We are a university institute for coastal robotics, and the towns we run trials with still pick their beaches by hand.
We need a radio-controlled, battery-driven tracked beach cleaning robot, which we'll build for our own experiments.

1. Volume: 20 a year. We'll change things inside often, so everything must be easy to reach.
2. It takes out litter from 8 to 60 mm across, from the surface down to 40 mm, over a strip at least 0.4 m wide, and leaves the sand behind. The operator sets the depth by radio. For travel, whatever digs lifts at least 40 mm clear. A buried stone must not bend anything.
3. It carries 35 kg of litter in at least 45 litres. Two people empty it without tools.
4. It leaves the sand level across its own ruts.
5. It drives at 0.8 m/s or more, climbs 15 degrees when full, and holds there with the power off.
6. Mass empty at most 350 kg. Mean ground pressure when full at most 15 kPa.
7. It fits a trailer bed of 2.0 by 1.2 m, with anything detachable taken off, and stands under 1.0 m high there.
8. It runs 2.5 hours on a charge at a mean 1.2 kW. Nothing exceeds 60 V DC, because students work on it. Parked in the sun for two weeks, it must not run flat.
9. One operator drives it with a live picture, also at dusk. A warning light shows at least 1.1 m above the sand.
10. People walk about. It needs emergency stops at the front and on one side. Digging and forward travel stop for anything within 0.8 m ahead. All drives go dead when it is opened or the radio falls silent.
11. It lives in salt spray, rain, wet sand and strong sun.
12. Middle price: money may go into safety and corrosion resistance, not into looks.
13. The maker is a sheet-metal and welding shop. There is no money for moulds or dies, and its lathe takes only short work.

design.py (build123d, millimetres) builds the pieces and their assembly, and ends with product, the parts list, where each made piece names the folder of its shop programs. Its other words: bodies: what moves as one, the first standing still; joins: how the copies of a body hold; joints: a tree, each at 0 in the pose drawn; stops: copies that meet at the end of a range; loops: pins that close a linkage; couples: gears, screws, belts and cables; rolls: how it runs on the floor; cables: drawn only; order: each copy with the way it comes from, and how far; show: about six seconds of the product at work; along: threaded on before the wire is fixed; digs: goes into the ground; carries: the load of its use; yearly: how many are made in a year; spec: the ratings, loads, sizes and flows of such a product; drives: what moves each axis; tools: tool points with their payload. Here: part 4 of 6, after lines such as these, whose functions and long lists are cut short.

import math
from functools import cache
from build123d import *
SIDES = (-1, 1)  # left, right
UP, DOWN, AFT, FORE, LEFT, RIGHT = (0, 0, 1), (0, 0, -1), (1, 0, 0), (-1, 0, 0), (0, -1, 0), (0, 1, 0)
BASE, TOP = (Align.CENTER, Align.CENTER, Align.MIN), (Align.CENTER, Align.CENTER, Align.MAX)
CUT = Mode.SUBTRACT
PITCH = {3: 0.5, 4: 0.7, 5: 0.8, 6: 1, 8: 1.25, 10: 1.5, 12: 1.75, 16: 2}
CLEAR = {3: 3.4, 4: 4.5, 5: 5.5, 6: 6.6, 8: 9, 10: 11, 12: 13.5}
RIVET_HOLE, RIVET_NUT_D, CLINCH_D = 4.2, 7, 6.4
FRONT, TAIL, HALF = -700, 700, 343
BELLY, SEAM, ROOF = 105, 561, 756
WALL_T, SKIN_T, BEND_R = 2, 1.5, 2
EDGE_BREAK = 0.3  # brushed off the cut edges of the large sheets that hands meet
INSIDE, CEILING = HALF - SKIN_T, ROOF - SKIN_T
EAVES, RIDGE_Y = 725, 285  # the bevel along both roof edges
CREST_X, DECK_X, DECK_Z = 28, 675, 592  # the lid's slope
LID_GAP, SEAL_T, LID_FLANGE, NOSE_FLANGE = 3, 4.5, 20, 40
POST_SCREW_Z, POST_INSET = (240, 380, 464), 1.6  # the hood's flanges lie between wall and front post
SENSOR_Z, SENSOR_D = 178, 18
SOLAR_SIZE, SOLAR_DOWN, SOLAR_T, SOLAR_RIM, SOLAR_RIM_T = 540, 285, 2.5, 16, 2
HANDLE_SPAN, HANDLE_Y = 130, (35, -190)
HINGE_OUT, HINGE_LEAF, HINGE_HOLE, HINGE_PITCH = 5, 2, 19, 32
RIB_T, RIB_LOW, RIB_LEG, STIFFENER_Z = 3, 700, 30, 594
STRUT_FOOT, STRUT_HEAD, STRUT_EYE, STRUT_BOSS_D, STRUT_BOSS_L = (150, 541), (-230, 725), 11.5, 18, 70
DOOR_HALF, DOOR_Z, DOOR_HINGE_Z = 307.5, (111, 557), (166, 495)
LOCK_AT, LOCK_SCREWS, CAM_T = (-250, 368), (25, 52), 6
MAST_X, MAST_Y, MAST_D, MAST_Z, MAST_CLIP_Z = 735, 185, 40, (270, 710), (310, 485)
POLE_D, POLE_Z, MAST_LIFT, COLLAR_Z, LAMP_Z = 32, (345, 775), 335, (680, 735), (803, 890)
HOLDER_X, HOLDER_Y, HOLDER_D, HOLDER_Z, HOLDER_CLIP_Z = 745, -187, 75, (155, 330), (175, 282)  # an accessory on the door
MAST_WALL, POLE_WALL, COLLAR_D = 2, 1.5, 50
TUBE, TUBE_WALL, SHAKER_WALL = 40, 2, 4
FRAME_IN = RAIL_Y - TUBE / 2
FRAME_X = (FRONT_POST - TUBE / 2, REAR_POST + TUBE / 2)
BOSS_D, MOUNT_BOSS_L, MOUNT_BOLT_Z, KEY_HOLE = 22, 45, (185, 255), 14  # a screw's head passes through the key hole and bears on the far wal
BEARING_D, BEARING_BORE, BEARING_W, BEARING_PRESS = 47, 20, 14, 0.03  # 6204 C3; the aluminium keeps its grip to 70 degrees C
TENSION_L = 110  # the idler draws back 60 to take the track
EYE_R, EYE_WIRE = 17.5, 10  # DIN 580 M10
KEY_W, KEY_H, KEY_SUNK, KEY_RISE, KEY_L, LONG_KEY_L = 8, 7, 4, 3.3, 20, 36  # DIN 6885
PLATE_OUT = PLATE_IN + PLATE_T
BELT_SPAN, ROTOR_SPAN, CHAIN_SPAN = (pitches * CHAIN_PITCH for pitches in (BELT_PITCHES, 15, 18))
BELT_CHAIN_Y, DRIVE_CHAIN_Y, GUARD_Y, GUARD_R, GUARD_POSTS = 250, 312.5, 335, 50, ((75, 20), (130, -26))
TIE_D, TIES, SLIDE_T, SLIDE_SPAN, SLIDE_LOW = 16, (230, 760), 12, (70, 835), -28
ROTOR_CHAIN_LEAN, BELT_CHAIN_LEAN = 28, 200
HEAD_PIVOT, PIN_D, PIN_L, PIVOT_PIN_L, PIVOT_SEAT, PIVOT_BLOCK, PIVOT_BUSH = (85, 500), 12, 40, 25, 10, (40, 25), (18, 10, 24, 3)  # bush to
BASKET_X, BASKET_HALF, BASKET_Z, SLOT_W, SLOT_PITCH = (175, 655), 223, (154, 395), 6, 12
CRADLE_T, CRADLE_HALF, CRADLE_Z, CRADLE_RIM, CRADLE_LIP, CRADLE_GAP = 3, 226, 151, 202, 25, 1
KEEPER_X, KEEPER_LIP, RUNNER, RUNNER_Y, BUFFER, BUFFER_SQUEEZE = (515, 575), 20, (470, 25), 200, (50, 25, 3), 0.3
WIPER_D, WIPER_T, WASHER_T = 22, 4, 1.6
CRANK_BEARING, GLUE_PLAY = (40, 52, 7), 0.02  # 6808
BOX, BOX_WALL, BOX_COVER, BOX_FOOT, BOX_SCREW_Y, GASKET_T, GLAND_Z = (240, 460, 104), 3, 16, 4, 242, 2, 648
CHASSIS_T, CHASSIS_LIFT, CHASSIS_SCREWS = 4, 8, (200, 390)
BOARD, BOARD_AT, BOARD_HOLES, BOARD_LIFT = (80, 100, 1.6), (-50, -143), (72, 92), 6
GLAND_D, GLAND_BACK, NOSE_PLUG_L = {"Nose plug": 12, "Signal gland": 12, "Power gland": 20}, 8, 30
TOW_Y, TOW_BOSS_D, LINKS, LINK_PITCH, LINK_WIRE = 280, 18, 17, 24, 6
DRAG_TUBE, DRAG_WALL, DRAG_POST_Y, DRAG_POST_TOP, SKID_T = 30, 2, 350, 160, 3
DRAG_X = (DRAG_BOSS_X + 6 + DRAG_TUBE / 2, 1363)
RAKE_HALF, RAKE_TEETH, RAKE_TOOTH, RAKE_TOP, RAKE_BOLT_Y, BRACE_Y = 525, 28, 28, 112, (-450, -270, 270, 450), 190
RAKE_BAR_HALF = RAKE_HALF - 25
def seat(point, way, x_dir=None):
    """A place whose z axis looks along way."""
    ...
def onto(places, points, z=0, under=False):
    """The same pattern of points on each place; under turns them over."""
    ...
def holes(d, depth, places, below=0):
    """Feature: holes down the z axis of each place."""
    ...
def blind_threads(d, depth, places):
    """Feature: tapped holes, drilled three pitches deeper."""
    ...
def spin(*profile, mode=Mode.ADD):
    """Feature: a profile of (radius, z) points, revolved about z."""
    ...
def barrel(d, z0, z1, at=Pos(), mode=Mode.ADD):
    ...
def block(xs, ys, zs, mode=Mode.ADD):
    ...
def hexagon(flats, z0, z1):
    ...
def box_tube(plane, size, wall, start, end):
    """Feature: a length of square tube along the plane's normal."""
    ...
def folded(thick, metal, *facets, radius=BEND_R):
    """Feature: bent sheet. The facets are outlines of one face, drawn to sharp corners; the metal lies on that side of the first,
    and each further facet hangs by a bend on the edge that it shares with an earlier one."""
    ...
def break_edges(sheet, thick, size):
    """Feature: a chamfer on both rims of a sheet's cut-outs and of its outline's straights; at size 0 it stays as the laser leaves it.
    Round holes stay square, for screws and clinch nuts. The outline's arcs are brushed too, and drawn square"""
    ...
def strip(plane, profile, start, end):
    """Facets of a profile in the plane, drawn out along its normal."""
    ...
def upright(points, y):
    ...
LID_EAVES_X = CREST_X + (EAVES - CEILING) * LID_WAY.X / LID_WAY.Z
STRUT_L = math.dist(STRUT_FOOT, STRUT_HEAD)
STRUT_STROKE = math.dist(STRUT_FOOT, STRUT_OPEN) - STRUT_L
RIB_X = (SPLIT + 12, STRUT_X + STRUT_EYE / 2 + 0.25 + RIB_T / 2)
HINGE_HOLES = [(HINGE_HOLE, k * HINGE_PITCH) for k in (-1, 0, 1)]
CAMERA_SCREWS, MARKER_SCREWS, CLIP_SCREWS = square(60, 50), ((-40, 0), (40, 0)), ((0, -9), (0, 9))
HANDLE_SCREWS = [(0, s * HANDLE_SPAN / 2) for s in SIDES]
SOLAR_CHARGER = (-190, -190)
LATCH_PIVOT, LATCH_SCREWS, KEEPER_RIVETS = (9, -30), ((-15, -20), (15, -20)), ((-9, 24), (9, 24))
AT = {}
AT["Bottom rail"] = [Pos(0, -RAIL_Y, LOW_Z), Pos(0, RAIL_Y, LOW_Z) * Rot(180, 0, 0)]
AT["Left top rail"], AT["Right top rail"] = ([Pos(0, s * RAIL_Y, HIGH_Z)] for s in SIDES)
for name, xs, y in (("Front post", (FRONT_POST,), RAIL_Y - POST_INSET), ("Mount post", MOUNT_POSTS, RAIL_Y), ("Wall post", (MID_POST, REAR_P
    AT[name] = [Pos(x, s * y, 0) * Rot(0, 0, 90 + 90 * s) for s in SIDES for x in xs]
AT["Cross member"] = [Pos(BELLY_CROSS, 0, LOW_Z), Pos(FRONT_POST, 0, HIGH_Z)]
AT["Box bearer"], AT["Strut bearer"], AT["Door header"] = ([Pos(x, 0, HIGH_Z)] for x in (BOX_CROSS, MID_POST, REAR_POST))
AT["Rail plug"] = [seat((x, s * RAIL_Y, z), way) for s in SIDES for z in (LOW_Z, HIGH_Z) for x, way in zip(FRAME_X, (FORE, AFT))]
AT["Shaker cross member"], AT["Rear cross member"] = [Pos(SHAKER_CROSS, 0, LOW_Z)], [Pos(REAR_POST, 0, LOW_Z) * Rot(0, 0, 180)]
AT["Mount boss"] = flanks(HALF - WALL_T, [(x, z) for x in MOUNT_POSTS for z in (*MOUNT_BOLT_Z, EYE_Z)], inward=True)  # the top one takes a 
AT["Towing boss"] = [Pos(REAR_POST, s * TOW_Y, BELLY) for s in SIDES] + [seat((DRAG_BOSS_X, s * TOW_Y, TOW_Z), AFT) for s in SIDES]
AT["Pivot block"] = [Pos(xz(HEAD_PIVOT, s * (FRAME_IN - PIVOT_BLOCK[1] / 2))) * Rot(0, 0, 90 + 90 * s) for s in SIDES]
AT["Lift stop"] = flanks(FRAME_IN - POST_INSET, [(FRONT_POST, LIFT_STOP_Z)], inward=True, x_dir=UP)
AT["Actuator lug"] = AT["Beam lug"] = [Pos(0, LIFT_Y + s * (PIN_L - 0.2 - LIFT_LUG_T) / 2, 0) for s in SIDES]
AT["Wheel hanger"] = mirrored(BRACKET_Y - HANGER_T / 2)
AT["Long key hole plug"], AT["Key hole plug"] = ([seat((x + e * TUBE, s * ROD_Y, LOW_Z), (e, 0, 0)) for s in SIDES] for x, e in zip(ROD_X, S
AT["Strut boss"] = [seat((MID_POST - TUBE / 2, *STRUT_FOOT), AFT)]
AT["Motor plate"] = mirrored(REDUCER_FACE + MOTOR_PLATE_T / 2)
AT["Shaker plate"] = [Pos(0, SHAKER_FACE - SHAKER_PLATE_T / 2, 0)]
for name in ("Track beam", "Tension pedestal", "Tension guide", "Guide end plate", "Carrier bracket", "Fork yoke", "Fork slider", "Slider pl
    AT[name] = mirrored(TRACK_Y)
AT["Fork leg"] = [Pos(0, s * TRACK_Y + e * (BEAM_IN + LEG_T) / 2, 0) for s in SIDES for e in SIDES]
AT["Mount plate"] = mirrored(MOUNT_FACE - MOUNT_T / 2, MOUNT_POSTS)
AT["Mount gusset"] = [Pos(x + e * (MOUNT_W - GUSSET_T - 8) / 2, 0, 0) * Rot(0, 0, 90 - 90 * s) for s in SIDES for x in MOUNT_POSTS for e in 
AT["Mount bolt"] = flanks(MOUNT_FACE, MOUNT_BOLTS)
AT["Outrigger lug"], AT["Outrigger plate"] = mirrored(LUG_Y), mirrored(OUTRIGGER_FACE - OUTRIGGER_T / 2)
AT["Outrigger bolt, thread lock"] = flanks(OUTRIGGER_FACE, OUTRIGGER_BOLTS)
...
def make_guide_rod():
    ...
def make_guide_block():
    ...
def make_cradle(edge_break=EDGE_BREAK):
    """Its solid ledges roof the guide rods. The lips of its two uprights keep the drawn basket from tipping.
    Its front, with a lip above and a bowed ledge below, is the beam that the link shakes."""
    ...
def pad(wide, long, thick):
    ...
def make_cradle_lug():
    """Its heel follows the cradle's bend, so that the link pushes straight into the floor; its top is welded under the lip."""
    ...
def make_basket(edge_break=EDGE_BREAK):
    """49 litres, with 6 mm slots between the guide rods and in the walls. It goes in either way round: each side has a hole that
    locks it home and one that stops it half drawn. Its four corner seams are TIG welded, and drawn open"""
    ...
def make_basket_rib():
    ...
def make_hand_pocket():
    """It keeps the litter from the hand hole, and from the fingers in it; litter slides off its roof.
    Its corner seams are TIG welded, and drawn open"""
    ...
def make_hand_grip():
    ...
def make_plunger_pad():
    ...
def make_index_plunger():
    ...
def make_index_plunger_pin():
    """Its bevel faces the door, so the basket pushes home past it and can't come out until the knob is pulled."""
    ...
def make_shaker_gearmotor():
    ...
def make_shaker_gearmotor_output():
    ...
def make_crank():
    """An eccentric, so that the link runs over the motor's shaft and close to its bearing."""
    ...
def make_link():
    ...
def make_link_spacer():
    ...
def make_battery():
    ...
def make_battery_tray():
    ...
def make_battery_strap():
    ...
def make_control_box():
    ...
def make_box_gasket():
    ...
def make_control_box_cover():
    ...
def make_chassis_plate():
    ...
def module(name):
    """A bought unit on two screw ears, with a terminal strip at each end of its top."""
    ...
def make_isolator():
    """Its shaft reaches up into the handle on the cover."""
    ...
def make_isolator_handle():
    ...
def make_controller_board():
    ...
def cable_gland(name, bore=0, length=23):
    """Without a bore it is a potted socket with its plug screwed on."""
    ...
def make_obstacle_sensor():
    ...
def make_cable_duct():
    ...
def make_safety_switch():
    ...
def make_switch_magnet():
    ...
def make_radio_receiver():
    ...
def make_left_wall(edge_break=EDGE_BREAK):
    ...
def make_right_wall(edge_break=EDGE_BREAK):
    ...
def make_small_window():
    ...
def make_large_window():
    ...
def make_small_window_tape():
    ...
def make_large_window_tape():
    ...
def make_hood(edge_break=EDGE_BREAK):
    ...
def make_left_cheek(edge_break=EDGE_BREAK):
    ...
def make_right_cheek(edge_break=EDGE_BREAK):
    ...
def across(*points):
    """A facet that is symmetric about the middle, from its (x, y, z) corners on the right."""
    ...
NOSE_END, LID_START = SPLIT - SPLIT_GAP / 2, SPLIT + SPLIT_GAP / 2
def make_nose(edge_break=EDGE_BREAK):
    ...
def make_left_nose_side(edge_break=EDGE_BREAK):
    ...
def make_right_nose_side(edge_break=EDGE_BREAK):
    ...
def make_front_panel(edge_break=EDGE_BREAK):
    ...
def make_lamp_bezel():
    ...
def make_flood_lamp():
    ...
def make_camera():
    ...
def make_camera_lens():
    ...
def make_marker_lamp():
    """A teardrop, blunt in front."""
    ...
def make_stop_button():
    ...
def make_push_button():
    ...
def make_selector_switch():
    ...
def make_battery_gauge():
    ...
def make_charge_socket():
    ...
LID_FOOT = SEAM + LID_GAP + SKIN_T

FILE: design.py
def make_lid(edge_break=EDGE_BREAK):
    crest, eaves, deck, tail = (CREST_X, RIDGE_Y, CEILING), (LID_EAVES_X, INSIDE, EAVES), (DECK_X, INSIDE, DECK_Z), (TAIL - SKIN_T, INSIDE, DECK_Z)
    with BuildPart() as part:
        folded(SKIN_T, UP, across(crest, eaves, deck), across((LID_START, RIDGE_Y, CEILING), crest), across(deck, tail), across(tail, (TAIL - SKIN_T, INSIDE, SEAM + LID_GAP)))
        holes(RIVET_HOLE, 8, AT["Solar rivet"])
        holes(CLEAR[5], SKIN_T, AT["Handle screw"])
        holes(62, SKIN_T, onto(AT["Solar panel"], [SOLAR_CHARGER]))
        break_edges(part.part, SKIN_T, edge_break)
    return part.part


def lid_side(side, edge_break):
    y, end = side * INSIDE, TAIL - SKIN_T
    with BuildPart() as part:
        folded(SKIN_T, (0, side, 0), upright(((LID_START, LID_FOOT), (end, LID_FOOT), (end, DECK_Z), (DECK_X, DECK_Z), (LID_EAVES_X, EAVES), (LID_START, EAVES)), y),
               [(LID_START, y, EAVES), (LID_EAVES_X, y, EAVES), (CREST_X, side * RIDGE_Y, CEILING), (LID_START, side * RIDGE_Y, CEILING)],
               *strip(Plane.YZ, ((y, LID_FOOT), (y - side * LID_FLANGE, LID_FOOT)), LID_START, end))
        holes(RIVET_HOLE, 2 + SKIN_T, half(AT["Keeper rivet"], side))
        if side < 0:
            holes(CLINCH_D, HINGE_LEAF + SKIN_T, AT["Leaf screw, thread lock"])
        holes(CLEAR[6], SKIN_T, half(AT["Knob screw"], side))
        break_edges(part.part, SKIN_T, edge_break)
    return part.part


def make_left_lid_side(edge_break=EDGE_BREAK):
    return lid_side(-1, edge_break)


def make_right_lid_side(edge_break=EDGE_BREAK):
    return lid_side(1, edge_break)


def make_lid_rib():
    """Its leg carries the strut's force down to the hinges."""
    leg = ((-INSIDE, LID_FOOT), (RIB_LEG - INSIDE, LID_FOOT), (1.5 * RIB_LEG - INSIDE, RIB_LOW))
    edge = ((250, RIB_LOW + 22), (INSIDE - 60, RIB_LOW), (INSIDE, RIB_LOW), (INSIDE, EAVES), (RIDGE_Y, CEILING))
    with BuildPart() as part:
        with BuildSketch(Plane.YZ) as outline:
            Polygon((-190, RIB_LOW + 22), *edge, *((-y, z) for y, z in edge[:2:-1]), *leg, (-215, RIB_LOW), align=None)
            fillet(outline.vertices(), 4)
            with Locations(STRUT_HEAD):
                Circle(8.3 / 2, mode=CUT)
        extrude(amount=RIB_T / 2, both=True)
    return part.part


def make_hinge_stiffener():
    with BuildPart() as part:
        Box(RIB_X[1] - RIB_X[0] - RIB_T, RIB_LEG, RIB_T, align=BASE)
    return part.part


def make_lid_seal():
    with BuildPart() as part:
        block((LID_START + 2, FRAME_X[1] - 2), (-6, 6), (0, SEAL_T))
    return part.part


def make_solar_panel():
    with BuildPart() as part:
        Box(SOLAR_SIZE, SOLAR_SIZE, SOLAR_T, align=BASE)
        barrel(58, -22, 0, Pos(*SOLAR_CHARGER))  # charger
        holes(RIVET_HOLE + 0.8, 8, within("Solar panel", "Solar rivet"))
        holes(CLEAR[5], 8, within("Solar panel", "Handle screw")[:2])
    return part.part


def make_solar_frame(edge_break=EDGE_BREAK):
    with BuildPart() as part:
        with BuildSketch():
            RectangleRounded(SOLAR_SIZE, SOLAR_SIZE, 3)
            with Locations((-SOLAR_RIM / 2, 0)):
                RectangleRounded(SOLAR_SIZE - 3 * SOLAR_RIM, SOLAR_SIZE - 2 * SOLAR_RIM, 3, mode=CUT)
        extrude(amount=SOLAR_RIM_T)
        holes(RIVET_HOLE, SOLAR_RIM_T, within("Solar frame", "Solar rivet"))
        holes(CLEAR[5], 8, within("Solar frame", "Handle screw")[:2])
        break_edges(part.part, SOLAR_RIM_T, edge_break)
    return part.part


def make_handle():
    with BuildPart() as part:
        with BuildSketch(Plane.YZ):
            RectangleRounded(HANDLE_SPAN + 16, 52, 12)
            RectangleRounded(HANDLE_SPAN - 16, 36, 6, mode=CUT)
        extrude(amount=8, both=True)
        split(bisect_by=Plane.XY)
        holes(5, 16, onto([Pos()], HANDLE_SCREWS, under=True))
    return part.part


KNOB_THREAD = 10


def make_lid_knob():
    with BuildPart() as part:
        spin((0, 0), (7, 0), (7, 10), (11, 14), (11, 19), (8, 22), (0, 22))
        blind_threads(6, KNOB_THREAD, [Rot(180, 0, 0)])
    return part.part


LATCH_AXIS = seat((0, LATCH_PIVOT[1], LATCH_PIVOT[0]), AFT)


def make_latch_base():
    with BuildPart() as part:
        block((-21, 21), (-27, -12), (0, 2))
        with BuildSketch(Plane.YZ):
            Polygon((-12, 0), (-12, 9), (-20, 13), (-38, 13), (-47, 6), (-47, 0), align=None)
        extrude(amount=6, both=True)
        barrel(3.2, -7, 7, LATCH_AXIS, CUT)
        holes(CLEAR[5], 2, onto([Pos()], LATCH_SCREWS, 2))
    return part.part


def make_latch_loop():
    """The latch's loop and its pin are drawn as one piece"""
    with BuildPart() as part:
        with BuildSketch(Plane.XY.offset(LATCH_PIVOT[0])):
            with Locations((0, -6.5)):
                RectangleRounded(18.4, 50, 3)
                Rectangle(12.4, 44, mode=CUT)
            with Locations((0, LATCH_PIVOT[1])):
                Rectangle(12.4, 4, mode=CUT)
        extrude(amount=1.5, both=True)
        barrel(2.9, -8, 8, LATCH_AXIS)
    return part.part


def make_latch_keeper():
    with BuildPart() as part:
        block((-15, 15), (19, 29), (0, 2))
        block((-5, 5), (7, 19), (0, 2))
        with BuildSketch(Plane.YZ):
            Polygon((7, 2), (15.5, 2), (15.5, 10), (12.5, 14.5), (7, 14.5), align=None)
        extrude(amount=5, both=True)
        holes(RIVET_HOLE, 2, onto([Pos()], KEEPER_RIVETS, 2))
    return part.part


def hinge_leaf(way, knuckles):
    pin = seat((0, 0, HINGE_OUT), RIGHT)
    with BuildPart() as part:
        block((way * HINGE_OUT, way * 30), (-45, 45), (0, HINGE_LEAF))
        for y in knuckles:
            block((0, way * HINGE_OUT), (y - 8.9, y + 8.9), (0, HINGE_LEAF))
            barrel(9, y - 8.9, y + 8.9, pin)
        barrel(5 + 0.1 * (way > 0), -44.9, 44.9, pin, CUT if way > 0 else Mode.ADD)
        holes(CLEAR[5], HINGE_LEAF, onto([Pos()], [(way * x, y) for x, y in HINGE_HOLES], HINGE_LEAF))
    return part.part


def make_fixed_hinge_leaf():
    return hinge_leaf(-1, (-36, 0, 36))


def make_moving_hinge_leaf():
    return hinge_leaf(1, (-18, 18))


def strut_eye(z):
    barrel(20, -STRUT_EYE / 2, STRUT_EYE / 2, seat((0, 0, z), AFT))
    barrel(10.1, -STRUT_EYE, STRUT_EYE, seat((0, 0, z), AFT), CUT)


def make_gas_strut():
    with BuildPart() as part:
        barrel(8, 7, 32)
        barrel(18, 32, 92 + STRUT_STROKE)
        barrel(14.2, 69.9, 80.1 + STRUT_STROKE, mode=CUT)
        barrel(8.2, 80, 92 + STRUT_STROKE, mode=CUT)
        strut_eye(0)
    return part.part


def make_gas_strut_rod():
    with BuildPart() as part:
        barrel(14, 70, 80)
        barrel(8, 80, STRUT_L - 7)
        strut_eye(STRUT_L)
    return part.part


def make_rear_door(edge_break=EDGE_BREAK):
    low, high = DOOR_Z
    with BuildPart() as part:
        folded(WALL_T, FORE, *strip(Plane.XZ, ((TAIL, low), (TAIL, high)), -DOOR_HALF, DOOR_HALF), *(strip(Plane.XZ, ((TAIL, z), (FRAME_X[1], z)), 4 - FRAME_IN, FRAME_IN - 4)[0] for z in DOOR_Z))
        holes(CLINCH_D, HINGE_LEAF + WALL_T, AT["Door hinge screw, thread lock"][:6])
        holes(CLEAR[5], 2 * WALL_T, AT["Mast clip screw"] + AT["Clip screw, thread lock"])
        holes(CLEAR[4], WALL_T, AT["Lock screw"])
        holes(14.2, WALL_T, AT["Door lock"] + AT["Door grommet"])
        break_edges(part.part, WALL_T, edge_break)
    return part.part


def make_door_stiffener():
    """A channel behind the mast's clips; its ends are shallow, to clear the frame."""
    low, high = DOOR_Z[0] + 7, DOOR_Z[1] - 7
    flange = ((0, low), (0, high), (-10, high), (-10, high - 34), (-26, high - 60), (-26, low + 60), (-10, low + 34), (-10, low))
    with BuildPart() as part:
        folded(WALL_T, FORE, [(0, y, z) for y, z in ((-25, low), (25, low), (25, high), (-25, high))], *(upright(flange, s * 25) for s in SIDES))
        holes(CLEAR[5], WALL_T, within("Door stiffener", "Mast clip screw"))
    return part.part


def make_door_lock():
    with BuildPart() as part:
        with BuildSketch():
            with Locations((0, 25)):
                RectangleRounded(24, 78, 5)
        extrude(amount=7)
        barrel(12.2, 0, 7, mode=CUT)
        barrel(16.2, 1.9, 5.1, mode=CUT)
        holes(4, 5.5, onto([Pos()], [(0, y) for y in LOCK_SCREWS], under=True))
    return part.part


SPINDLE_END = -WALL_T - CAM_T - 0.1


def make_door_lock_spindle():
    with BuildPart() as part:
        barrel(12, -WALL_T - 0.2, 8)
        barrel(16, 2, 5)
        block((-4, 4), (-4, 4), (SPINDLE_END, 0))
        block((-3, 3), (-7, 30), (7.5, 12))
        holes(5, 9, [seat((0, 0, SPINDLE_END), DOWN)])
    return part.part


def make_lock_cam():
    with BuildPart() as part:
        with BuildSketch():
            SlotCenterPoint((-32, 0), (0, 0), 28)
            Rectangle(8.2, 8.2, mode=CUT)
        extrude(amount=CAM_T)
    return part.part


def round_tube(d, wall, z0, z1):
    with BuildPart() as part:
        barrel(d, z0, z1)
        barrel(d - 2 * wall, z0, z1, mode=CUT)
    return part.part


def make_mast_tube():
    return round_tube(MAST_D, MAST_WALL, *MAST_Z)


def make_mast_pole():
    return round_tube(POLE_D, POLE_WALL, *POLE_Z)


def make_holder_tube():
    return round_tube(HOLDER_D, SKIN_T, 0, HOLDER_Z[1] - HOLDER_Z[0])


def make_holder_floor():
    return round_tube(HOLDER_D - 1, HOLDER_D / 2 - 5, -WALL_T, 0)


def make_mast_foot():
    z, plug = MAST_Z[0], MAST_D / 2 - MAST_WALL - 0.05
    with BuildPart() as part:
        spin((4, z - 10), (12, z - 10), (MAST_D / 2, z - 4), (MAST_D / 2, z), (plug, z), (plug, z + 17), (plug - 1, z + 18), (4, z + 18))
    return part.part


def make_mast_collar():
    (z0, z1), r, out, slide = COLLAR_Z, MAST_D / 2 + 0.05, COLLAR_D / 2, POLE_D / 2 + 0.15
    with BuildPart() as part:
        spin((r + 0.5, z0), (out - 2, z0), (out, z0 + 4), (out, z1 - 2), (out - 2, z1), (slide, z1), (slide, MAST_Z[1]), (r, MAST_Z[1]), (r, z0 + 0.5))
        holes(6, 18, [COLLAR_SCREW])
    return part.part


def make_pole_stop_ring():
    top = MAST_Z[1] - MAST_LIFT
    with BuildPart() as part:
        spin((POLE_D / 2 + 0.05, top - 25), (17.3, top - 25), (17.8, top - 24.5), (17.8, top), (POLE_D / 2 + 0.05, top))
    return part.part


def make_lamp_seat():
    z0, z1, socket = COLLAR_Z[1], LAMP_Z[0], POLE_D / 2 + 0.05
    with BuildPart() as part:
        spin((socket + 0.5, z0), (20, z0), (20, z0 + 22), (31, z1 - 10), (31, z1), (8, z1), (8, POLE_Z[1]), (socket, POLE_Z[1]), (socket, z0 + 0.5))
    return part.part


def make_signal_lamp():
    z0, z1 = LAMP_Z
    with BuildPart() as part:
        spin((0, z0 - 18), (8, z0 - 18), (8, z0), (30, z0), (29, z1 - 5), (24, z1), (0, z1))
    return part.part


def make_mast_thumb_screw():
    with BuildPart() as part:
        spin((0, -14), (3, -14), (3, 0), (8, 0), (8, 7), (0, 7))
    return part.part


def pipe_clip(d, wall, high, stand, thread):
    with BuildPart() as part:
        with BuildSketch(Plane.YZ):
            with Locations((0, stand / 2)):
                Rectangle(30, stand)
            with Locations((0, stand)):
                Circle(d / 2 + wall)
                Circle(d / 2, mode=CUT)
        extrude(amount=high / 2, both=True)
        holes(5, thread, onto([Pos()], CLIP_SCREWS, under=True))
    return part.part


def make_mast_clip():
    """A knob at its side draws it tight."""
    side = seat((0, 0, MAST_X - TAIL), RIGHT)
    with BuildPart() as part:
        add(pipe_clip(MAST_D, 4, 28, MAST_X - TAIL, 14))
        barrel(9, MAST_D / 2 + 1, MAST_D / 2 + 12, side)
        barrel(20, MAST_D / 2 + 12, MAST_D / 2 + 22, side)
    return part.part


def make_holder_clip():
    return pipe_clip(HOLDER_D, 1.5, 13, HOLDER_X - TAIL, 7)


def make_door_grommet():
    with BuildPart() as part:
        spin((3, 2.5), (9.5, 2.5), (9.5, 0), (7.1, 0), (7.1, -WALL_T), (8, -WALL_T), (6, -WALL_T - 3), (3, -WALL_T - 3))
    return part.part

# ================================================================ drag bar
def make_tow_chain():
    """The end links are quick links; all are drawn alike, straight and as one piece"""
    with BuildPart() as link:
        with BuildSketch():
            SlotOverall(LINK_PITCH + 2 * LINK_WIRE - 0.4, 13 + 2 * LINK_WIRE)
            SlotOverall(LINK_PITCH - 0.4, 13, mode=CUT)
        extrude(amount=LINK_WIRE / 2, both=True)
        chamfer(link.faces().filter_by(Plane.XY).edges(), 1.75)
    with BuildPart() as part:
        with Locations(*[Pos(LINK_WIRE / 2 + (k + 0.5) * LINK_PITCH, 0, 0) * Rot(90 * (k % 2), 0, 0) for k in range(LINKS)]):
            add(link.part)
    return part.part


def drag_bar(reach, hole, depth, ys):
    with BuildPart() as part:
        box_tube(ACROSS, DRAG_TUBE, DRAG_WALL, -reach, reach)
        holes(hole, depth, [seat((DRAG_TUBE / 2, y, 0), AFT) for y in ys])
    return part.part


def make_drag_front_bar():
    return drag_bar(DRAG_POST_Y - DRAG_TUBE / 2, TOW_BOSS_D, DRAG_TUBE, (-TOW_Y, TOW_Y))


def make_drag_back_bar():
    return drag_bar(RAKE_BAR_HALF, RIVET_NUT_D, DRAG_WALL, RAKE_BOLT_Y)


def make_drag_post():
    with BuildPart() as part:
        box_tube(Plane.XY, DRAG_TUBE, DRAG_WALL, SKID_T, DRAG_POST_TOP)
    return part.part


def make_drag_arm():
    with BuildPart() as part:
        box_tube(Plane.YZ, DRAG_TUBE, DRAG_WALL, DRAG_X[0] + DRAG_TUBE / 2, DRAG_X[1] - DRAG_TUBE / 2)
        holes(6.6, DRAG_WALL, [seat((sum(DRAG_X) / 2, 0, -DRAG_TUBE / 2), DOWN)])  # vent and drain
    return part.part


def make_drag_brace():
    with BuildPart() as part:
        with BuildSketch():
            SlotCenterToCenter(math.hypot(*BRACE_RUN), 20)
        extrude(amount=SKID_T)
    return part.part


def make_drag_skid():
    with BuildPart() as part:
        folded(SKID_T, UP, *strip(Plane.XZ, ((80, 0), (-35, 0), (-62, 20)), -25, 25), radius=4)
        holes(9, SKID_T, [Pos(0, 0, SKID_T)])  # drain
    return part.part


def make_drag_blade(edge_break=EDGE_BREAK):
    step = RAKE_HALF / RAKE_TEETH
    teeth = [(0, k * step - RAKE_HALF + e, RAKE_TOOTH * (1 - k % 2)) for k in range(2 * RAKE_TEETH + 1) for e in ((-2, 2) if k % 2 else (0,))]
    with BuildPart() as part:
        folded(WALL_T, AFT, [*teeth, (0, RAKE_HALF, RAKE_TOP), (0, -RAKE_HALF, RAKE_TOP)], *strip(Plane.XZ, ((0, RAKE_TOP), (-22, RAKE_TOP)), -RAKE_HALF, RAKE_HALF))
        holes(CLEAR[5], WALL_T, within("Drag blade", "Drag screw, thread lock"))
        break_edges(part.part, WALL_T, edge_break)
    return part.part


# ================================================================ standard parts
FLATS = {6: 10, 8: 13, 10: 16, 12: 18, 16: 24}


def screw(kind, d, length):
    """ISO 7380 button, ISO 4762 cap, ISO 4017 hexagon or ISO 4026 set screw."""
    shank = ((0, -length), (d / 2 - 0.5, -length), (d / 2, 0.5 - length), (d / 2, 0))
    with BuildPart() as part:
        if kind == "ISO7380":
            r, high = {4: 3.8, 5: 4.75, 6: 5.25, 8: 7, 10: 8.75}[d], 0.55 * d
            spin(*shank, (r, 0), (r, 0.15 * high), (0.88 * r, 0.45 * high), (0.66 * r, 0.8 * high), (0.42 * r, high), (0, high))
        elif kind == "ISO4762":
            r, high = {3: 2.75, 4: 3.5, 5: 4.25, 6: 5, 8: 6.5}[d], d
            spin(*shank, (r, 0), (r, 0.9 * d), (r - 0.1 * d, d), (0, d))
        else:
            high = 0
            spin(*shank, (0, 0))
        if kind == "ISO4017":
            hexagon(FLATS[d], 0, {6: 4, 8: 5.3, 10: 6.4, 12: 7.5, 16: 10}[d])
        else:
            with BuildSketch(Plane.XY.offset(high)):
                RegularPolygon(d * {"ISO7380": 0.31, "ISO4762": 0.4, "ISO4026": 0.25}[kind], 6, major_radius=False)
            extrude(amount=-0.35 * d, mode=CUT)
    return part.part


def nut(d, flats, high, collar=0):
    with BuildPart() as part:
        hexagon(flats, 0, high)
        if collar:
            barrel(0.9 * flats, high, high + collar)
        barrel(d, 0, high + collar, mode=CUT)
    return part.part


def bearing_ring(bore, outside, wide, outer):
    """A sealed ball bearing: the balls are drawn as a ridge on the inner ring, and the seals as part of the outer"""
    split, ball = (2 * bore + outside) / 3, (outside - bore) / 3
    with BuildPart() as part:
        barrel(outside if outer else split, 0, wide)
        barrel(split + 0.2 if outer else bore, 0, wide, mode=CUT)
        if outer:
            barrel(split + ball + 0.2, wide / 3 - 0.05, 2 * wide / 3 + 0.05, mode=CUT)
        else:
            add(round_tube(split + ball, ball / 2, wide / 3, 2 * wide / 3))
    return part.part


def clinch_stud(d, length):
    with BuildPart() as part:
        spin((0, 0), (d / 2, 0), (d / 2, length - 0.6), (d / 2 - 0.6, length), (0, length))
    return part.part


def rivet(grip):
    with BuildPart() as part:
        spin((0, 2.4), (2.3, 1.7), (3.5, 0), (2, 0), (2, -grip), (3.5, -grip), (2.3, -grip - 1.7), (0, -grip - 2.4))
    return part.part


def key(length):
    with BuildPart() as part:
        with BuildSketch(Plane.YZ):
            SlotOverall(length, KEY_W, rotation=90)
        extrude(amount=KEY_H)
    return part.part


def eye_bolt(length, d=10, r=EYE_R, wire=EYE_WIRE):
    with BuildPart() as part:
        spin((0, -length), (d / 2, -length), (d / 2, 0), (1.25 * d, 0), (1.25 * d, 3), (7, 8), (0, 8))
        with Locations((0, 0, r + wire / 2)):
            Torus(r, wire / 2 - 0.2, rotation=(90, 0, 0))
    return part.part


def shoulder_screw(d, shoulder, thread, head):
    """ISO 7379: the thread is a size under the shoulder."""
    r, top = d / 2 - 0.01, shoulder + head
    with BuildPart() as part:
        spin((0, -thread), (d / 2 - 1, -thread), (d / 2 - 1, 0), (r, 0), (r, shoulder), (d / 2 + 3, shoulder), (d / 2 + 3, top), (0, top))
        with BuildSketch(Plane.XY.offset(top)):
            RegularPolygon(d / 4, 6, major_radius=False)
        extrude(amount=-3.5, mode=CUT)
    return part.part


def make_nose_stud():
    neck = SKIN_T + 0.1
    with BuildPart() as part:
        spin((0, -10), (2.5, -10), (2.5, 0), (4, 0), (4, neck), (6, neck), (7, neck + 1), (7, neck + 4), (0, neck + 4))
        with BuildSketch(Plane.XY.offset(neck + 4)):
            RegularPolygon(1.5, 6, major_radius=False)
        extrude(amount=-2.5, mode=CUT)
    return part.part


def key_hole_plug(wall):
    """Hollow, with a bead that snaps behind the tube's wall."""
    r, back, tip = KEY_HOLE / 2, -wall - 0.1, -wall - 5
    with BuildPart() as part:
        spin((0, 1.5), (9, 1.5), (9, 0), (r, 0), (r, back), (r + 0.3, back - 0.3), (r - 0.4, tip), (r - 1, tip), (r - 1, 0), (0, 0))
    return part.part


def make_guard_standoff():
    with BuildPart() as part:
        hexagon(8, 0, GUARD_Y - PLATE_OUT)
        holes(5, 10, [Rot(180, 0, 0), Pos(0, 0, GUARD_Y - PLATE_OUT)])
    return part.part


def tube_plug(size):
    with BuildPart() as part:
        with BuildSketch():
            RectangleRounded(size, size, 2 * TUBE_WALL)
        extrude(amount=3)
        box_tube(Plane.XY, size - 2 * TUBE_WALL, 1.5, -12, 0)
    return part.part


def clinch_nut(d, outside, high):
    with BuildPart() as part:
        spin((d / 2, -0.9), (CLINCH_D / 2, -0.9), (CLINCH_D / 2, 0), (outside / 2, 0), (outside / 2, high), (d / 2, high))
    return part.part


# ================================================================ assembly
def placed(name, piece):
    return [at * piece for at in AT[name]]


if __name__ == "__main__":
    assembly = Compound(children=[
        *placed("Bottom rail", make_bottom_rail()),  # Bottom rail
        *placed("Left top rail", make_left_top_rail()),  # Left top rail
        *placed("Right top rail", make_right_top_rail()),  # Right top rail
        *placed("Front post", make_front_post()),  # Front post
        *placed("Mount post", make_mount_post()),  # Mount post
        *placed("Wall post", make_wall_post()),  # Wall post
        *placed("Cross member", make_cross_member()),  # Cross member
        *placed("Box bearer", make_box_bearer()),  # Box bearer
        *placed("Strut bearer", make_strut_bearer()),  # Strut bearer
        *placed("Door header", make_door_header()),  # Door header
        *placed("Shaker cross member", make_shaker_cross_member()),  # Shaker cross member
        *placed("Rear cross member", make_rear_cross_member()),  # Rear cross member
        *placed("Mount boss", make_mount_boss()),  # Mount boss
        *placed("Towing boss", make_towing_boss()),  # Towing boss
        *placed("Pivot block", make_pivot_block()),  # Pivot block
        *placed("Lift stop", make_lift_stop()),  # Lift stop
        *placed("Actuator lug", make_actuator_lug()),  # Actuator lug
        *placed("Wheel hanger", make_wheel_hanger()),  # Wheel hanger
        *placed("Strut boss", make_strut_boss()),  # Strut boss
        *placed("Motor plate", make_motor_plate()),  # Motor plate
        *placed("Shaker plate", make_shaker_plate()),  # Shaker plate
        *placed("Track beam", make_track_beam()),  # Track beam
        *placed("Tension pedestal", make_tension_pedestal()),  # Tension pedestal
        *placed("Tension guide", make_tension_guide()),  # Tension guide
        *placed("Guide end plate", make_guide_end_plate()),  # Guide end plate
        *placed("Carrier bracket", make_carrier_bracket()),  # Carrier bracket
        *placed("Mount plate", make_mount_plate()),  # Mount plate
        *placed("Mount gusset", make_mount_gusset()),  # Mount gusset
        *placed("Outrigger lug", make_outrigger_lug()),  # Outrigger lug
        *placed("Outrigger plate", make_outrigger_plate()),  # Outrigger plate
        *placed("Fork yoke", make_fork_yoke()),  # Fork yoke
        *placed("Fork leg", make_fork_leg()),  # Fork leg
        *placed("Fork slider", make_fork_slider()),  # Fork slider
        *placed("Slider plug", make_slider_plug()),  # Slider plug
        *placed("Sprocket hub", make_sprocket_hub()),  # Sprocket hub
        *placed("Track sprocket", make_track_sprocket()),  # Track sprocket
        *placed("Road roller", make_road_roller()),  # Road roller
        *placed("Idler wheel", make_idler_wheel()),  # Idler wheel
        *placed("Labyrinth cap", make_labyrinth_cap()),  # Labyrinth cap
        *placed("Axle", make_axle()),  # Axle
        *placed("Drive shaft", make_drive_shaft()),  # Drive shaft
        *placed("Conveyor side", make_conveyor_side()),  # Conveyor side
        *placed("Lift beam", make_lift_beam()),  # Lift beam
        *placed("Beam end", make_beam_end()),  # Beam end
        *placed("Beam lug", make_beam_lug()),  # Beam lug
        *placed("Rotor shaft", make_rotor_shaft()),  # Rotor shaft
        *placed("Lower belt shaft", make_lower_belt_shaft()),  # Lower belt shaft
        *placed("Upper belt shaft", make_upper_belt_shaft()),  # Upper belt shaft
        *placed("Chain sprocket", make_chain_sprocket()),  # Chain sprocket
        *placed("Chain guard", make_chain_guard()),  # Chain guard
        *placed("Tie bar", make_tie_bar()),  # Tie bar
        *placed("Beater tube", make_beater_tube()),  # Beater tube
        *placed("Sand shield", make_sand_shield()),  # Sand shield
        *placed("Take-up lug", make_take_up_lug()),  # Take-up lug
        *placed("Rotor core", make_rotor_core()),  # Rotor core
        *placed("Rotor disc", make_rotor_disc()),  # Rotor disc
        *placed("Finger clamp", make_finger_clamp()),  # Finger clamp
        *placed("Ramp", make_ramp()),  # Ramp
        *placed("Ramp ear", make_ramp_ear()),  # Ramp ear
        *placed("Flap bar", make_flap_bar()),  # Flap bar
        *placed("Left skirt", make_left_skirt()),  # Left skirt
        *placed("Right skirt", make_right_skirt()),  # Right skirt
        *placed("Wheel bracket", make_wheel_bracket()),  # Wheel bracket
        *placed("Wheel stub", make_wheel_stub()),  # Wheel stub
        *placed("Left chute", make_left_chute()),  # Left chute
        *placed("Right chute", make_right_chute()),  # Right chute
        *placed("Blade", make_blade()),  # Blade
        *placed("Beater bush", make_beater_bush()),  # Beater bush
        *placed("Slide rail", make_slide_rail()),  # Slide rail
        *placed("Guide puck", make_guide_puck()),  # Guide puck
        *placed("Rail spacer", make_rail_spacer()),  # Rail spacer
        *placed("Head wheel", make_head_wheel()),  # Head wheel
        *placed("Beater star", make_beater_star()),  # Beater star

        *placed("Finger strip", make_finger_strip()),  # Finger strip
        *placed("Transfer flap", make_transfer_flap()),  # Transfer flap
        *placed("Guide rod", make_guide_rod()),  # Guide rod
        *placed("Cradle", make_cradle()),  # Cradle
        *placed("Cradle lug", make_cradle_lug()),  # Cradle lug
        *placed("Plunger pad", make_plunger_pad()),  # Plunger pad
        *placed("Basket", make_basket()),  # Basket
        *placed("Basket rib", make_basket_rib()),  # Basket rib
        *placed("Hand pocket", make_hand_pocket()),  # Hand pocket
        *placed("Crank", make_crank()),  # Crank
        *placed("Link", make_link()),  # Link
        *placed("Link spacer", make_link_spacer()),  # Link spacer
        *placed("Battery tray", make_battery_tray()),  # Battery tray
        *placed("Battery strap", make_battery_strap()),  # Battery strap
        *placed("Cable duct", make_cable_duct()),  # Cable duct
        *placed("Guide block", make_guide_block()),  # Guide block
        *placed("Chassis plate", make_chassis_plate()),  # Chassis plate
        *placed("Controller board", make_controller_board()),  # Controller board
        *placed("Left wall", make_left_wall()),  # Left wall
        *placed("Right wall", make_right_wall()),  # Right wall
        *placed("Hood", make_hood()),  # Hood
        *placed("Left cheek", make_left_cheek()),  # Left cheek
        *placed("Right cheek", make_right_cheek()),  # Right cheek
        *placed("Nose", make_nose()),  # Nose
        *placed("Left nose side", make_left_nose_side()),  # Left nose side
        *placed("Right nose side", make_right_nose_side()),  # Right nose side
        *placed("Front panel", make_front_panel()),  # Front panel
        *placed("Lamp bezel", make_lamp_bezel()),  # Lamp bezel
        *placed("Lid", make_lid()),  # Lid
        *placed("Left lid side", make_left_lid_side()),  # Left lid side
        *placed("Right lid side", make_right_lid_side()),  # Right lid side
        *placed("Lid rib", make_lid_rib()),  # Lid rib
        *placed("Hinge stiffener", make_hinge_stiffener()),  # Hinge stiffener
        *placed("Lid knob", make_lid_knob()),  # Lid knob
        *placed("Rear door", make_rear_door()),  # Rear door
        *placed("Door stiffener", make_door_stiffener()),  # Door stiffener
        *placed("Lock cam", make_lock_cam()),  # Lock cam
        *placed("Holder tube", make_holder_tube()),  # Holder tube
        *placed("Holder floor", make_holder_floor()),  # Holder floor
        *placed("Small window", make_small_window()),  # Small window
        *placed("Large window", make_large_window()),  # Large window
        *placed("Small window tape", make_small_window_tape()),  # Small window tape
        *placed("Large window tape", make_large_window_tape()),  # Large window tape
        *placed("Lid seal", make_lid_seal()),  # Lid seal
        *placed("Solar frame", make_solar_frame()),  # Solar frame
        *placed("Mast tube", make_mast_tube()),  # Mast tube
        *placed("Mast pole", make_mast_pole()),  # Mast pole
        *placed("Mast foot", make_mast_foot()),  # Mast foot
        *placed("Mast collar", make_mast_collar()),  # Mast collar
        *placed("Lamp seat", make_lamp_seat()),  # Lamp seat
        *placed("Pole stop ring", make_pole_stop_ring()),  # Pole stop ring
        *placed("Drag front bar", make_drag_front_bar()),  # Drag front bar
        *placed("Drag back bar", make_drag_back_bar()),  # Drag back bar
        *placed("Drag post", make_drag_post()),  # Drag post
        *placed("Drag arm", make_drag_arm()),  # Drag arm
        *placed("Drag brace", make_drag_brace()),  # Drag brace
        *placed("Drag skid", make_drag_skid()),  # Drag skid
        *placed("Drag blade", make_drag_blade()),  # Drag blade
        *placed("Motor rib", make_motor_rib()),  # Motor rib
        *placed("Bearing nut", nut(10, 16, 8.4, 3)),  # Bearing nut
        *placed("Lift pin nut", nut(10, 16, 8.4, 3)),  # Lift pin nut
        *placed("Skirt nut", nut(5, 8, 4.7, 1.5)),  # Skirt nut
        *placed("Shield nut", clinch_nut(5, 8.7, 2)),  # Shield nut
        *placed("Strap nut", clinch_nut(5, 8.7, 2)),  # Strap nut
        *placed("Door hinge nut", clinch_nut(5, 8.7, 2)),  # Door hinge nut
        *placed("Leaf nut", clinch_nut(5, 8.7, 2)),  # Leaf nut
        *placed("Rivet nut", round_tube(RIVET_NUT_D, 1, -11, 0)),  # Rivet nut
        *placed("Pinch nut", nut(8, 14, 6.5)),  # Pinch nut
        *placed("Box gasket", make_box_gasket()),  # Box gasket
        *placed("Strut nut", nut(8, 13, 6.8, 2.4)),  # Strut nut
        *placed("Block stud", clinch_stud(6, 25)),  # Block stud
        *placed("Block nut", nut(6, 10, 5.2, 1.8)),  # Block nut
        *placed("Take-up nut", nut(8, 13, 6.8)),  # Take-up nut
        *placed("Tension nut", nut(16, 24, 14.8)),  # Tension nut
        *placed("Post shim", round_tube(12, 2.8, 0, POST_INSET)),  # Post shim
        *placed("Pivot shim", round_tube(24, 5.5, 0, 2.5)),  # Pivot shim
        *placed("Rod shim", round_tube(16, 3.8, 0, WASHER_T)),  # Rod shim
        *placed("Board standoff", round_tube(4.2, 0.6, 0, CHASSIS_T + BOARD_LIFT)),  # Board standoff
        *placed("Block washer", round_tube(12, 2.8, 0, WASHER_T)),  # Block washer
        *placed("Motor washer", round_tube(12, 2.8, 0, WASHER_T)),  # Motor washer
        *placed("Solar rivet", rivet(6)),  # Solar rivet
        *placed("Keeper rivet", rivet(3.5)),  # Keeper rivet
        *placed("Roller bearing inner ring", bearing_ring(BEARING_BORE, BEARING_D, BEARING_W, False)),  # Roller bearing inner ring
        *placed("Roller bearing outer ring", bearing_ring(BEARING_BORE, BEARING_D, BEARING_W, True)),  # Roller bearing outer ring
        *placed("Crank bearing inner ring", bearing_ring(*CRANK_BEARING, False)),  # Crank bearing inner ring
        *placed("Crank bearing outer ring", bearing_ring(*CRANK_BEARING, True)),  # Crank bearing outer ring
        *placed("Link bearing inner ring", bearing_ring(8, 22, 7, False)),  # Link bearing inner ring
        *placed("Link bearing outer ring", bearing_ring(8, 22, 7, True)),  # Link bearing outer ring
        *placed("Drive key", key(LONG_KEY_L)),  # Drive key
        *placed("Sprocket key", key(KEY_L)),  # Sprocket key
        *placed("Lifting eye", eye_bolt(18, 12, 21, 12)),  # Lifting eye
        *placed("Towing eye", eye_bolt(17)),  # Towing eye
        *placed("Strut pin", shoulder_screw(10, STRUT_EYE + 0.5, 13, 6)),  # Strut pin
        *placed("Lift pin", shoulder_screw(PIN_D, PIN_L, 16, 8)),  # Lift pin
        *placed("Pivot pin, thread lock", shoulder_screw(PIN_D, PIVOT_PIN_L, 16, 8)),  # Pivot pin, thread lock
        *placed("Pivot bush", make_pivot_bush()),  # Pivot bush
        *placed("Nose stud", make_nose_stud()),  # Nose stud
        *placed("Rail plug", tube_plug(TUBE)),  # Rail plug
        *placed("Drag plug", tube_plug(DRAG_TUBE)),  # Drag plug
        *placed("Key hole plug", key_hole_plug(TUBE_WALL)),  # Key hole plug
        *placed("Long key hole plug", key_hole_plug(SHAKER_WALL)),  # Long key hole plug
        *placed("Cable clip", make_cable_clip()),  # Cable clip
        *placed("Rod wiper", round_tube(WIPER_D + 0.04, (WIPER_D + 0.04 - TIE_D) / 2, -WIPER_T, 0)),  # Rod wiper
        *placed("Basket runner", pad(*RUNNER, BASKET_Z[0] - CRADLE_Z)),  # Basket runner
        *placed("Basket buffer", pad(*BUFFER)),  # Basket buffer
        *placed("Hand grip", make_hand_grip()),  # Hand grip
        *placed("Guard standoff", make_guard_standoff()),  # Guard standoff
        *placed("Rubber track", make_rubber_track()),  # Rubber track
        *placed("Track gearmotor", make_track_gearmotor()),  # Track gearmotor
        *placed("Track gearmotor output", make_track_gearmotor_output()),  # Track gearmotor output
        *placed("Outrigger bearing", make_outrigger_bearing()),  # Outrigger bearing
        *placed("Outrigger bearing insert", make_small_insert()),  # Outrigger bearing insert
        *placed("Flange bearing", make_flange_bearing()),  # Flange bearing
        *placed("Flange bearing insert", make_flange_bearing_insert()),  # Flange bearing insert
        *placed("Idler sprocket", make_idler_sprocket()),  # Idler sprocket
        *placed("Idler sprocket insert", make_small_insert()),  # Idler sprocket insert
        *placed("Rotor gearmotor", make_rotor_gearmotor()),  # Rotor gearmotor
        *placed("Rotor gearmotor output", make_gearmotor_output()),  # Rotor gearmotor output
        *placed("Belt gearmotor", make_belt_gearmotor()),  # Belt gearmotor
        *placed("Belt gearmotor output", make_gearmotor_output()),  # Belt gearmotor output
        *placed("Shaker gearmotor", make_shaker_gearmotor()),  # Shaker gearmotor
        *placed("Shaker gearmotor output", make_shaker_gearmotor_output()),  # Shaker gearmotor output
        *placed("Lift actuator", make_lift_actuator()),  # Lift actuator
        *placed("Lift actuator rod", make_lift_actuator_rod()),  # Lift actuator rod
        *placed("Drive chain", roller_chain(CHAIN_SPAN, BELT_CHAIN_LEAN)),  # Drive chain
        *placed("Rotor chain", roller_chain(ROTOR_SPAN, -ROTOR_CHAIN_LEAN)),  # Rotor chain
        *placed("Sieve belt", make_sieve_belt()),  # Sieve belt
        *placed("Index plunger", make_index_plunger()),  # Index plunger
        *placed("Index plunger pin", make_index_plunger_pin()),  # Index plunger pin
        *placed("Battery", make_battery()),  # Battery
        *placed("Control box", make_control_box()),  # Control box
        *placed("Control box cover", make_control_box_cover()),  # Control box cover
        *placed("Signal gland", cable_gland("Signal gland", 6.5)),  # Signal gland
        *placed("Power gland", cable_gland("Power gland", 13.5)),  # Power gland
        *placed("Nose plug", cable_gland("Nose plug", length=NOSE_PLUG_L)),  # Nose plug
        *placed("Track driver", module("Track driver")),  # Track driver
        *placed("Motor driver", module("Motor driver")),  # Motor driver
        *placed("Main fuse", module("Main fuse")),  # Main fuse
        *placed("Isolator", make_isolator()),  # Isolator
        *placed("Isolator handle", make_isolator_handle()),  # Isolator handle
        *placed("Isolator nut", nut(22, 26, 4)),  # Isolator nut
        *placed("Fuse block", module("Fuse block")),  # Fuse block
        *placed("Charge fuse", module("Charge fuse")),  # Charge fuse
        *placed("Contactor", module("Contactor")),  # Contactor
        *placed("Precharge relay", module("Precharge relay")),  # Precharge relay
        *placed("Converter", module("Converter")),  # Converter
        *placed("Lid switch", make_safety_switch()),  # Lid switch
        *placed("Door switch", make_safety_switch()),  # Door switch
        *placed("Switch magnet", make_switch_magnet()),  # Switch magnet
        *placed("Radio receiver", make_radio_receiver()),  # Radio receiver
        *placed("Obstacle sensor", make_obstacle_sensor()),  # Obstacle sensor
        *placed("Sensor nut", nut(SENSOR_D, 24, 4)),  # Sensor nut
        *placed("Flood lamp", make_flood_lamp()),  # Flood lamp
        *placed("Marker lamp", make_marker_lamp()),  # Marker lamp
        *placed("Signal lamp", make_signal_lamp()),  # Signal lamp
        *placed("Camera", make_camera()),  # Camera
        *placed("Camera lens", make_camera_lens()),  # Camera lens
        *placed("Stop button", make_stop_button()),  # Stop button
        *placed("Push button", make_push_button()),  # Push button
        *placed("Selector switch", make_selector_switch()),  # Selector switch
        *placed("Battery gauge", make_battery_gauge()),  # Battery gauge
        *placed("Charge socket", make_charge_socket()),  # Charge socket
        *placed("Panel nut", nut(22, 26, 4)),  # Panel nut
        *placed("Solar panel", make_solar_panel()),  # Solar panel
        *placed("Handle", make_handle()),  # Handle
        *placed("Latch base", make_latch_base()),  # Latch base
        *placed("Latch loop", make_latch_loop()),  # Latch loop
        *placed("Latch keeper", make_latch_keeper()),  # Latch keeper
        *placed("Fixed hinge leaf", make_fixed_hinge_leaf()),  # Fixed hinge leaf
        *placed("Moving hinge leaf", make_moving_hinge_leaf()),  # Moving hinge leaf
        *placed("Gas strut", make_gas_strut()),  # Gas strut
        *placed("Gas strut rod", make_gas_strut_rod()),  # Gas strut rod
        *placed("Door lock", make_door_lock()),  # Door lock
        *placed("Door lock spindle", make_door_lock_spindle()),  # Door lock spindle
        *placed("Mast thumb screw", make_mast_thumb_screw()),  # Mast thumb screw
        *placed("Mast clip", make_mast_clip()),  # Mast clip
        *placed("Holder clip", make_holder_clip()),  # Holder clip
        *placed("Door grommet", make_door_grommet()),  # Door grommet
        *placed("Tow chain", make_tow_chain()),  # Tow chain
        *placed("Mount bolt", screw("ISO4017", 12, 40)),  # Mount bolt
        *placed("Outrigger bolt, thread lock", screw("ISO4017", 10, 16)),  # Outrigger bolt, thread lock
        *placed("Axle bolt, thread lock", screw("ISO4017", 10, 20)),  # Axle bolt, thread lock
        *placed("Tension screw", screw("ISO4017", 16, TENSION_L)),  # Tension screw
        *placed("Pinch screw", screw("ISO4017", 8, 12)),  # Pinch screw
        *placed("Gearmotor screw, thread lock", screw("ISO7380", 8, 20)),  # Gearmotor screw, thread lock
        *placed("Hub set screw, thread lock", screw("ISO4026", 8, 12)),  # Hub set screw, thread lock
        *placed("Outrigger bearing bolt", screw("ISO4017", 6, 16)),  # Outrigger bearing bolt
        *placed("Beam screw, thread lock", screw("ISO7380", 8, 12)),  # Beam screw, thread lock
        *placed("Puck screw", screw("ISO7380", 8, 20)),  # Puck screw
        *placed("Bearing bolt", screw("ISO7380", 10, 30)),  # Bearing bolt
        *placed("Bearing set screw", screw("ISO4026", 6, 5)),  # Bearing set screw
        *placed("Sprocket set screw, thread lock", screw("ISO4026", 6, 10)),  # Sprocket set screw, thread lock
        *placed("Motor screw, thread lock", screw("ISO4017", 6, 16)),  # Motor screw, thread lock
        *placed("Guard screw", screw("ISO7380", 5, 10)),  # Guard screw
        *placed("Tie screw, thread lock", screw("ISO7380", 8, 20)),  # Tie screw, thread lock
        *placed("Shield screw", screw("ISO7380", 5, 8)),  # Shield screw
        *placed("Skirt screw", screw("ISO7380", 5, 12)),  # Skirt screw
        *placed("Take-up screw", screw("ISO4017", 8, 70)),  # Take-up screw
        *placed("Finger screw, thread lock", screw("ISO7380", 5, 25)),  # Finger screw, thread lock
        *placed("Blade screw, thread lock", screw("ISO7380", 6, 8)),  # Blade screw, thread lock
        *placed("Ear screw, thread lock", screw("ISO7380", 8, 10)),  # Ear screw, thread lock
        *placed("Flap screw, thread lock", screw("ISO7380", 5, 12)),  # Flap screw, thread lock
        *placed("Bracket screw, thread lock", screw("ISO4017", 10, 20)),  # Bracket screw, thread lock
        *placed("Stub screw, thread lock", screw("ISO7380", 8, 45)),  # Stub screw, thread lock
        *placed("Chute screw", screw("ISO7380", 5, 12)),  # Chute screw
        *placed("Rod screw, thread lock", screw("ISO4762", 8, 20)),  # Rod screw, thread lock
        *placed("Shaker screw, thread lock", screw("ISO7380", 5, 16)),  # Shaker screw, thread lock
        *placed("Crank set screw, thread lock", screw("ISO4026", 6, 10)),  # Crank set screw, thread lock
        *placed("Link screw, thread lock", screw("ISO4762", 8, 25)),  # Link screw, thread lock
        *placed("Tray screw", screw("ISO7380", 5, 12)),  # Tray screw
        *placed("Strap screw", screw("ISO7380", 5, 6)),  # Strap screw
        *placed("Box screw", screw("ISO7380", 5, 12)),  # Box screw
        *placed("Cover screw", screw("ISO4762", 5, 30)),  # Cover screw
        *placed("Module screw", screw("ISO4762", 4, 10)),  # Module screw
        *placed("Board screw", screw("ISO4762", 3, 6)),  # Board screw
        *placed("Duct screw", screw("ISO7380", 5, 12)),  # Duct screw
        *placed("Switch screw", screw("ISO7380", 5, 12)),  # Switch screw
        *placed("Wall screw", screw("ISO7380", 5, 12)),  # Wall screw
        *placed("Post screw", screw("ISO7380", 5, 12)),  # Post screw
        *placed("Nose screw", screw("ISO7380", 5, 12)),  # Nose screw
        *placed("Lamp screw", screw("ISO4762", 4, 8)),  # Lamp screw
        *placed("Fitting screw", screw("ISO4762", 4, 10)),  # Fitting screw
        *placed("Handle screw", screw("ISO7380", 5, 16)),  # Handle screw
        *placed("Mast clip screw", screw("ISO7380", 5, 16)),  # Mast clip screw
        *placed("Knob screw", screw("ISO7380", 6, 8)),  # Knob screw
        *placed("Latch screw", screw("ISO7380", 5, 12)),  # Latch screw
        *placed("Lid hinge screw", screw("ISO7380", 5, 12)),  # Lid hinge screw
        *placed("Leaf screw, thread lock", screw("ISO7380", 5, 8)),  # Leaf screw, thread lock
        *placed("Door hinge screw, thread lock", screw("ISO7380", 5, 8)),  # Door hinge screw, thread lock
        *placed("Cam screw, thread lock", screw("ISO7380", 5, 8)),  # Cam screw, thread lock
        *placed("Lock screw", screw("ISO7380", 4, 6)),  # Lock screw
        *placed("Clip screw, thread lock", screw("ISO7380", 5, 8)),  # Clip screw, thread lock
        *placed("Drag screw, thread lock", screw("ISO7380", 5, 12)),  # Drag screw, thread lock
        *placed("Chassis screw", screw("ISO7380", 5, 10)),  # Chassis screw
    ])


# ================================================================ product
STAINLESS, STEEL, ACETAL, CAST, BEARING_STEEL = "stainless steel 304", "mild steel S235", "acetal (POM)", "aluminium A380", "stainless steel 420"
FRAME_PAINT, BLACK_PAINT, BLACK, RUBBER, RED = "grey paint", "#232427 paint", "black plastic", "black rubber", "#b5122e plastic"
TRACK_MOTOR = "brushless motor 48 V 1000 W with right-angle gear, 80 N m at 100 rpm, hollow shaft 30, encoder, brake 120 N m at the shaft, IP65"
ROTOR_DRIVE = "brushless motor 48 V 500 W 3000 rpm, planetary gear 15:1, Hall encoder, IP65"
BELT_DRIVE = "brushless motor 48 V 350 W 3000 rpm, planetary gear 30:1, Hall encoder, IP65"
SHAKER_DRIVE = "brushless motor 48 V 200 W 3000 rpm, planetary gear 10:1, Hall encoder, IP65"
LIFT_DRIVE = "linear actuator 48 V, 6000 N, 8 mm/s, stroke 40, self-locking, push only, with position sensor, limit switches and CAN driver, IP69K"
IDLER_SPROCKET = "idler sprocket 08B, 20 teeth, on a sealed bearing of bore 20, stainless"
LATCH_PLUNGER = "spring latch plunger M16x1.5, bevelled pin 10 that doesn't turn"
ENCLOSURE = "sealed enclosure 460 x 240 x 120 with feet and vent, IP66"
CAMERA = "pan-tilt Wi-Fi camera 12 V 6 W, IP66"


def made(folder, material, finish=None):
    return {"folder": folder, "material": material, "finish": finish or material}


def bought(name, material, grams, finish=None, threads=()):
    return {"bought": name, "material": material, "grams": grams, "finish": finish or material, **({"threads": list(threads)} if threads else {})}


def fastener(name, material="stainless steel 316"):
    return {"bought": name, "material": material, "finish": material}


def stud(d, z0, z1, pitch=None):
    return {"male": True, "d": d, "pitch": pitch or PITCH[d], "from": [0, 0, z0], "to": [0, 0, z1]}


def tapped(d, points, z, depth, pitch=None):
    return [{"male": False, "d": d, "pitch": pitch or PITCH[d], "from": [x, y, z], "to": [x, y, z + depth]} for x, y in points]


def set_thread(outer, inner, z):
    return {"male": False, "d": 6, "pitch": 1, "from": [-outer, 0, z], "to": [-inner, 0, z]}


BARREL = stud(22, 0, -14, 1)
GLAND_THREADS = [{"male": False, "d": d, "pitch": 1.5, "from": at.position, "to": (at * Pos(0, 0, -BOX_WALL)).position} for name, d in GLAND_D.items() for at in within("Control box", name)]
PIECES = {
    "Bottom rail": made("bottom_rail", STEEL, FRAME_PAINT),
    "Left top rail": made("left_top_rail", STEEL, FRAME_PAINT),
    "Right top rail": made("right_top_rail", STEEL, FRAME_PAINT),
    "Front post": made("front_post", STEEL, FRAME_PAINT),
    "Mount post": made("mount_post", STEEL, FRAME_PAINT),
    "Wall post": made("wall_post", STEEL, FRAME_PAINT),
    "Cross member": made("cross_member", STEEL, FRAME_PAINT),
    "Box bearer": made("box_bearer", STEEL, FRAME_PAINT),
    "Strut bearer": made("strut_bearer", STEEL, FRAME_PAINT),
    "Door header": made("door_header", STEEL, FRAME_PAINT),
    "Shaker cross member": made("shaker_cross_member", STEEL, FRAME_PAINT),
    "Rear cross member": made("rear_cross_member", STEEL, FRAME_PAINT),
    "Mount boss": made("mount_boss", STEEL, FRAME_PAINT),
    "Towing boss": made("towing_boss", STEEL, FRAME_PAINT),
    "Pivot block": made("pivot_block", STEEL, FRAME_PAINT),
    "Lift stop": made("lift_stop", STEEL, FRAME_PAINT),
    "Actuator lug": made("actuator_lug", STEEL, FRAME_PAINT),
    "Wheel hanger": made("wheel_hanger", STEEL, FRAME_PAINT),
    "Strut boss": made("strut_boss", STEEL, FRAME_PAINT),
    "Motor plate": made("motor_plate", STEEL, FRAME_PAINT),
    "Shaker plate": made("shaker_plate", STEEL, FRAME_PAINT),
    "Track beam": made("track_beam", STEEL, BLACK_PAINT),
    "Tension pedestal": made("tension_pedestal", STEEL, BLACK_PAINT),
    "Tension guide": made("tension_guide", STEEL, BLACK_PAINT),
    "Guide end plate": made("guide_end_plate", STEEL, BLACK_PAINT),
    "Carrier bracket": made("carrier_bracket", STEEL, BLACK_PAINT),
    "Mount plate": made("mount_plate", STEEL, BLACK_PAINT),
    "Mount gusset": made("mount_gusset", STEEL, BLACK_PAINT),
    "Outrigger lug": made("outrigger_lug", STEEL, BLACK_PAINT),
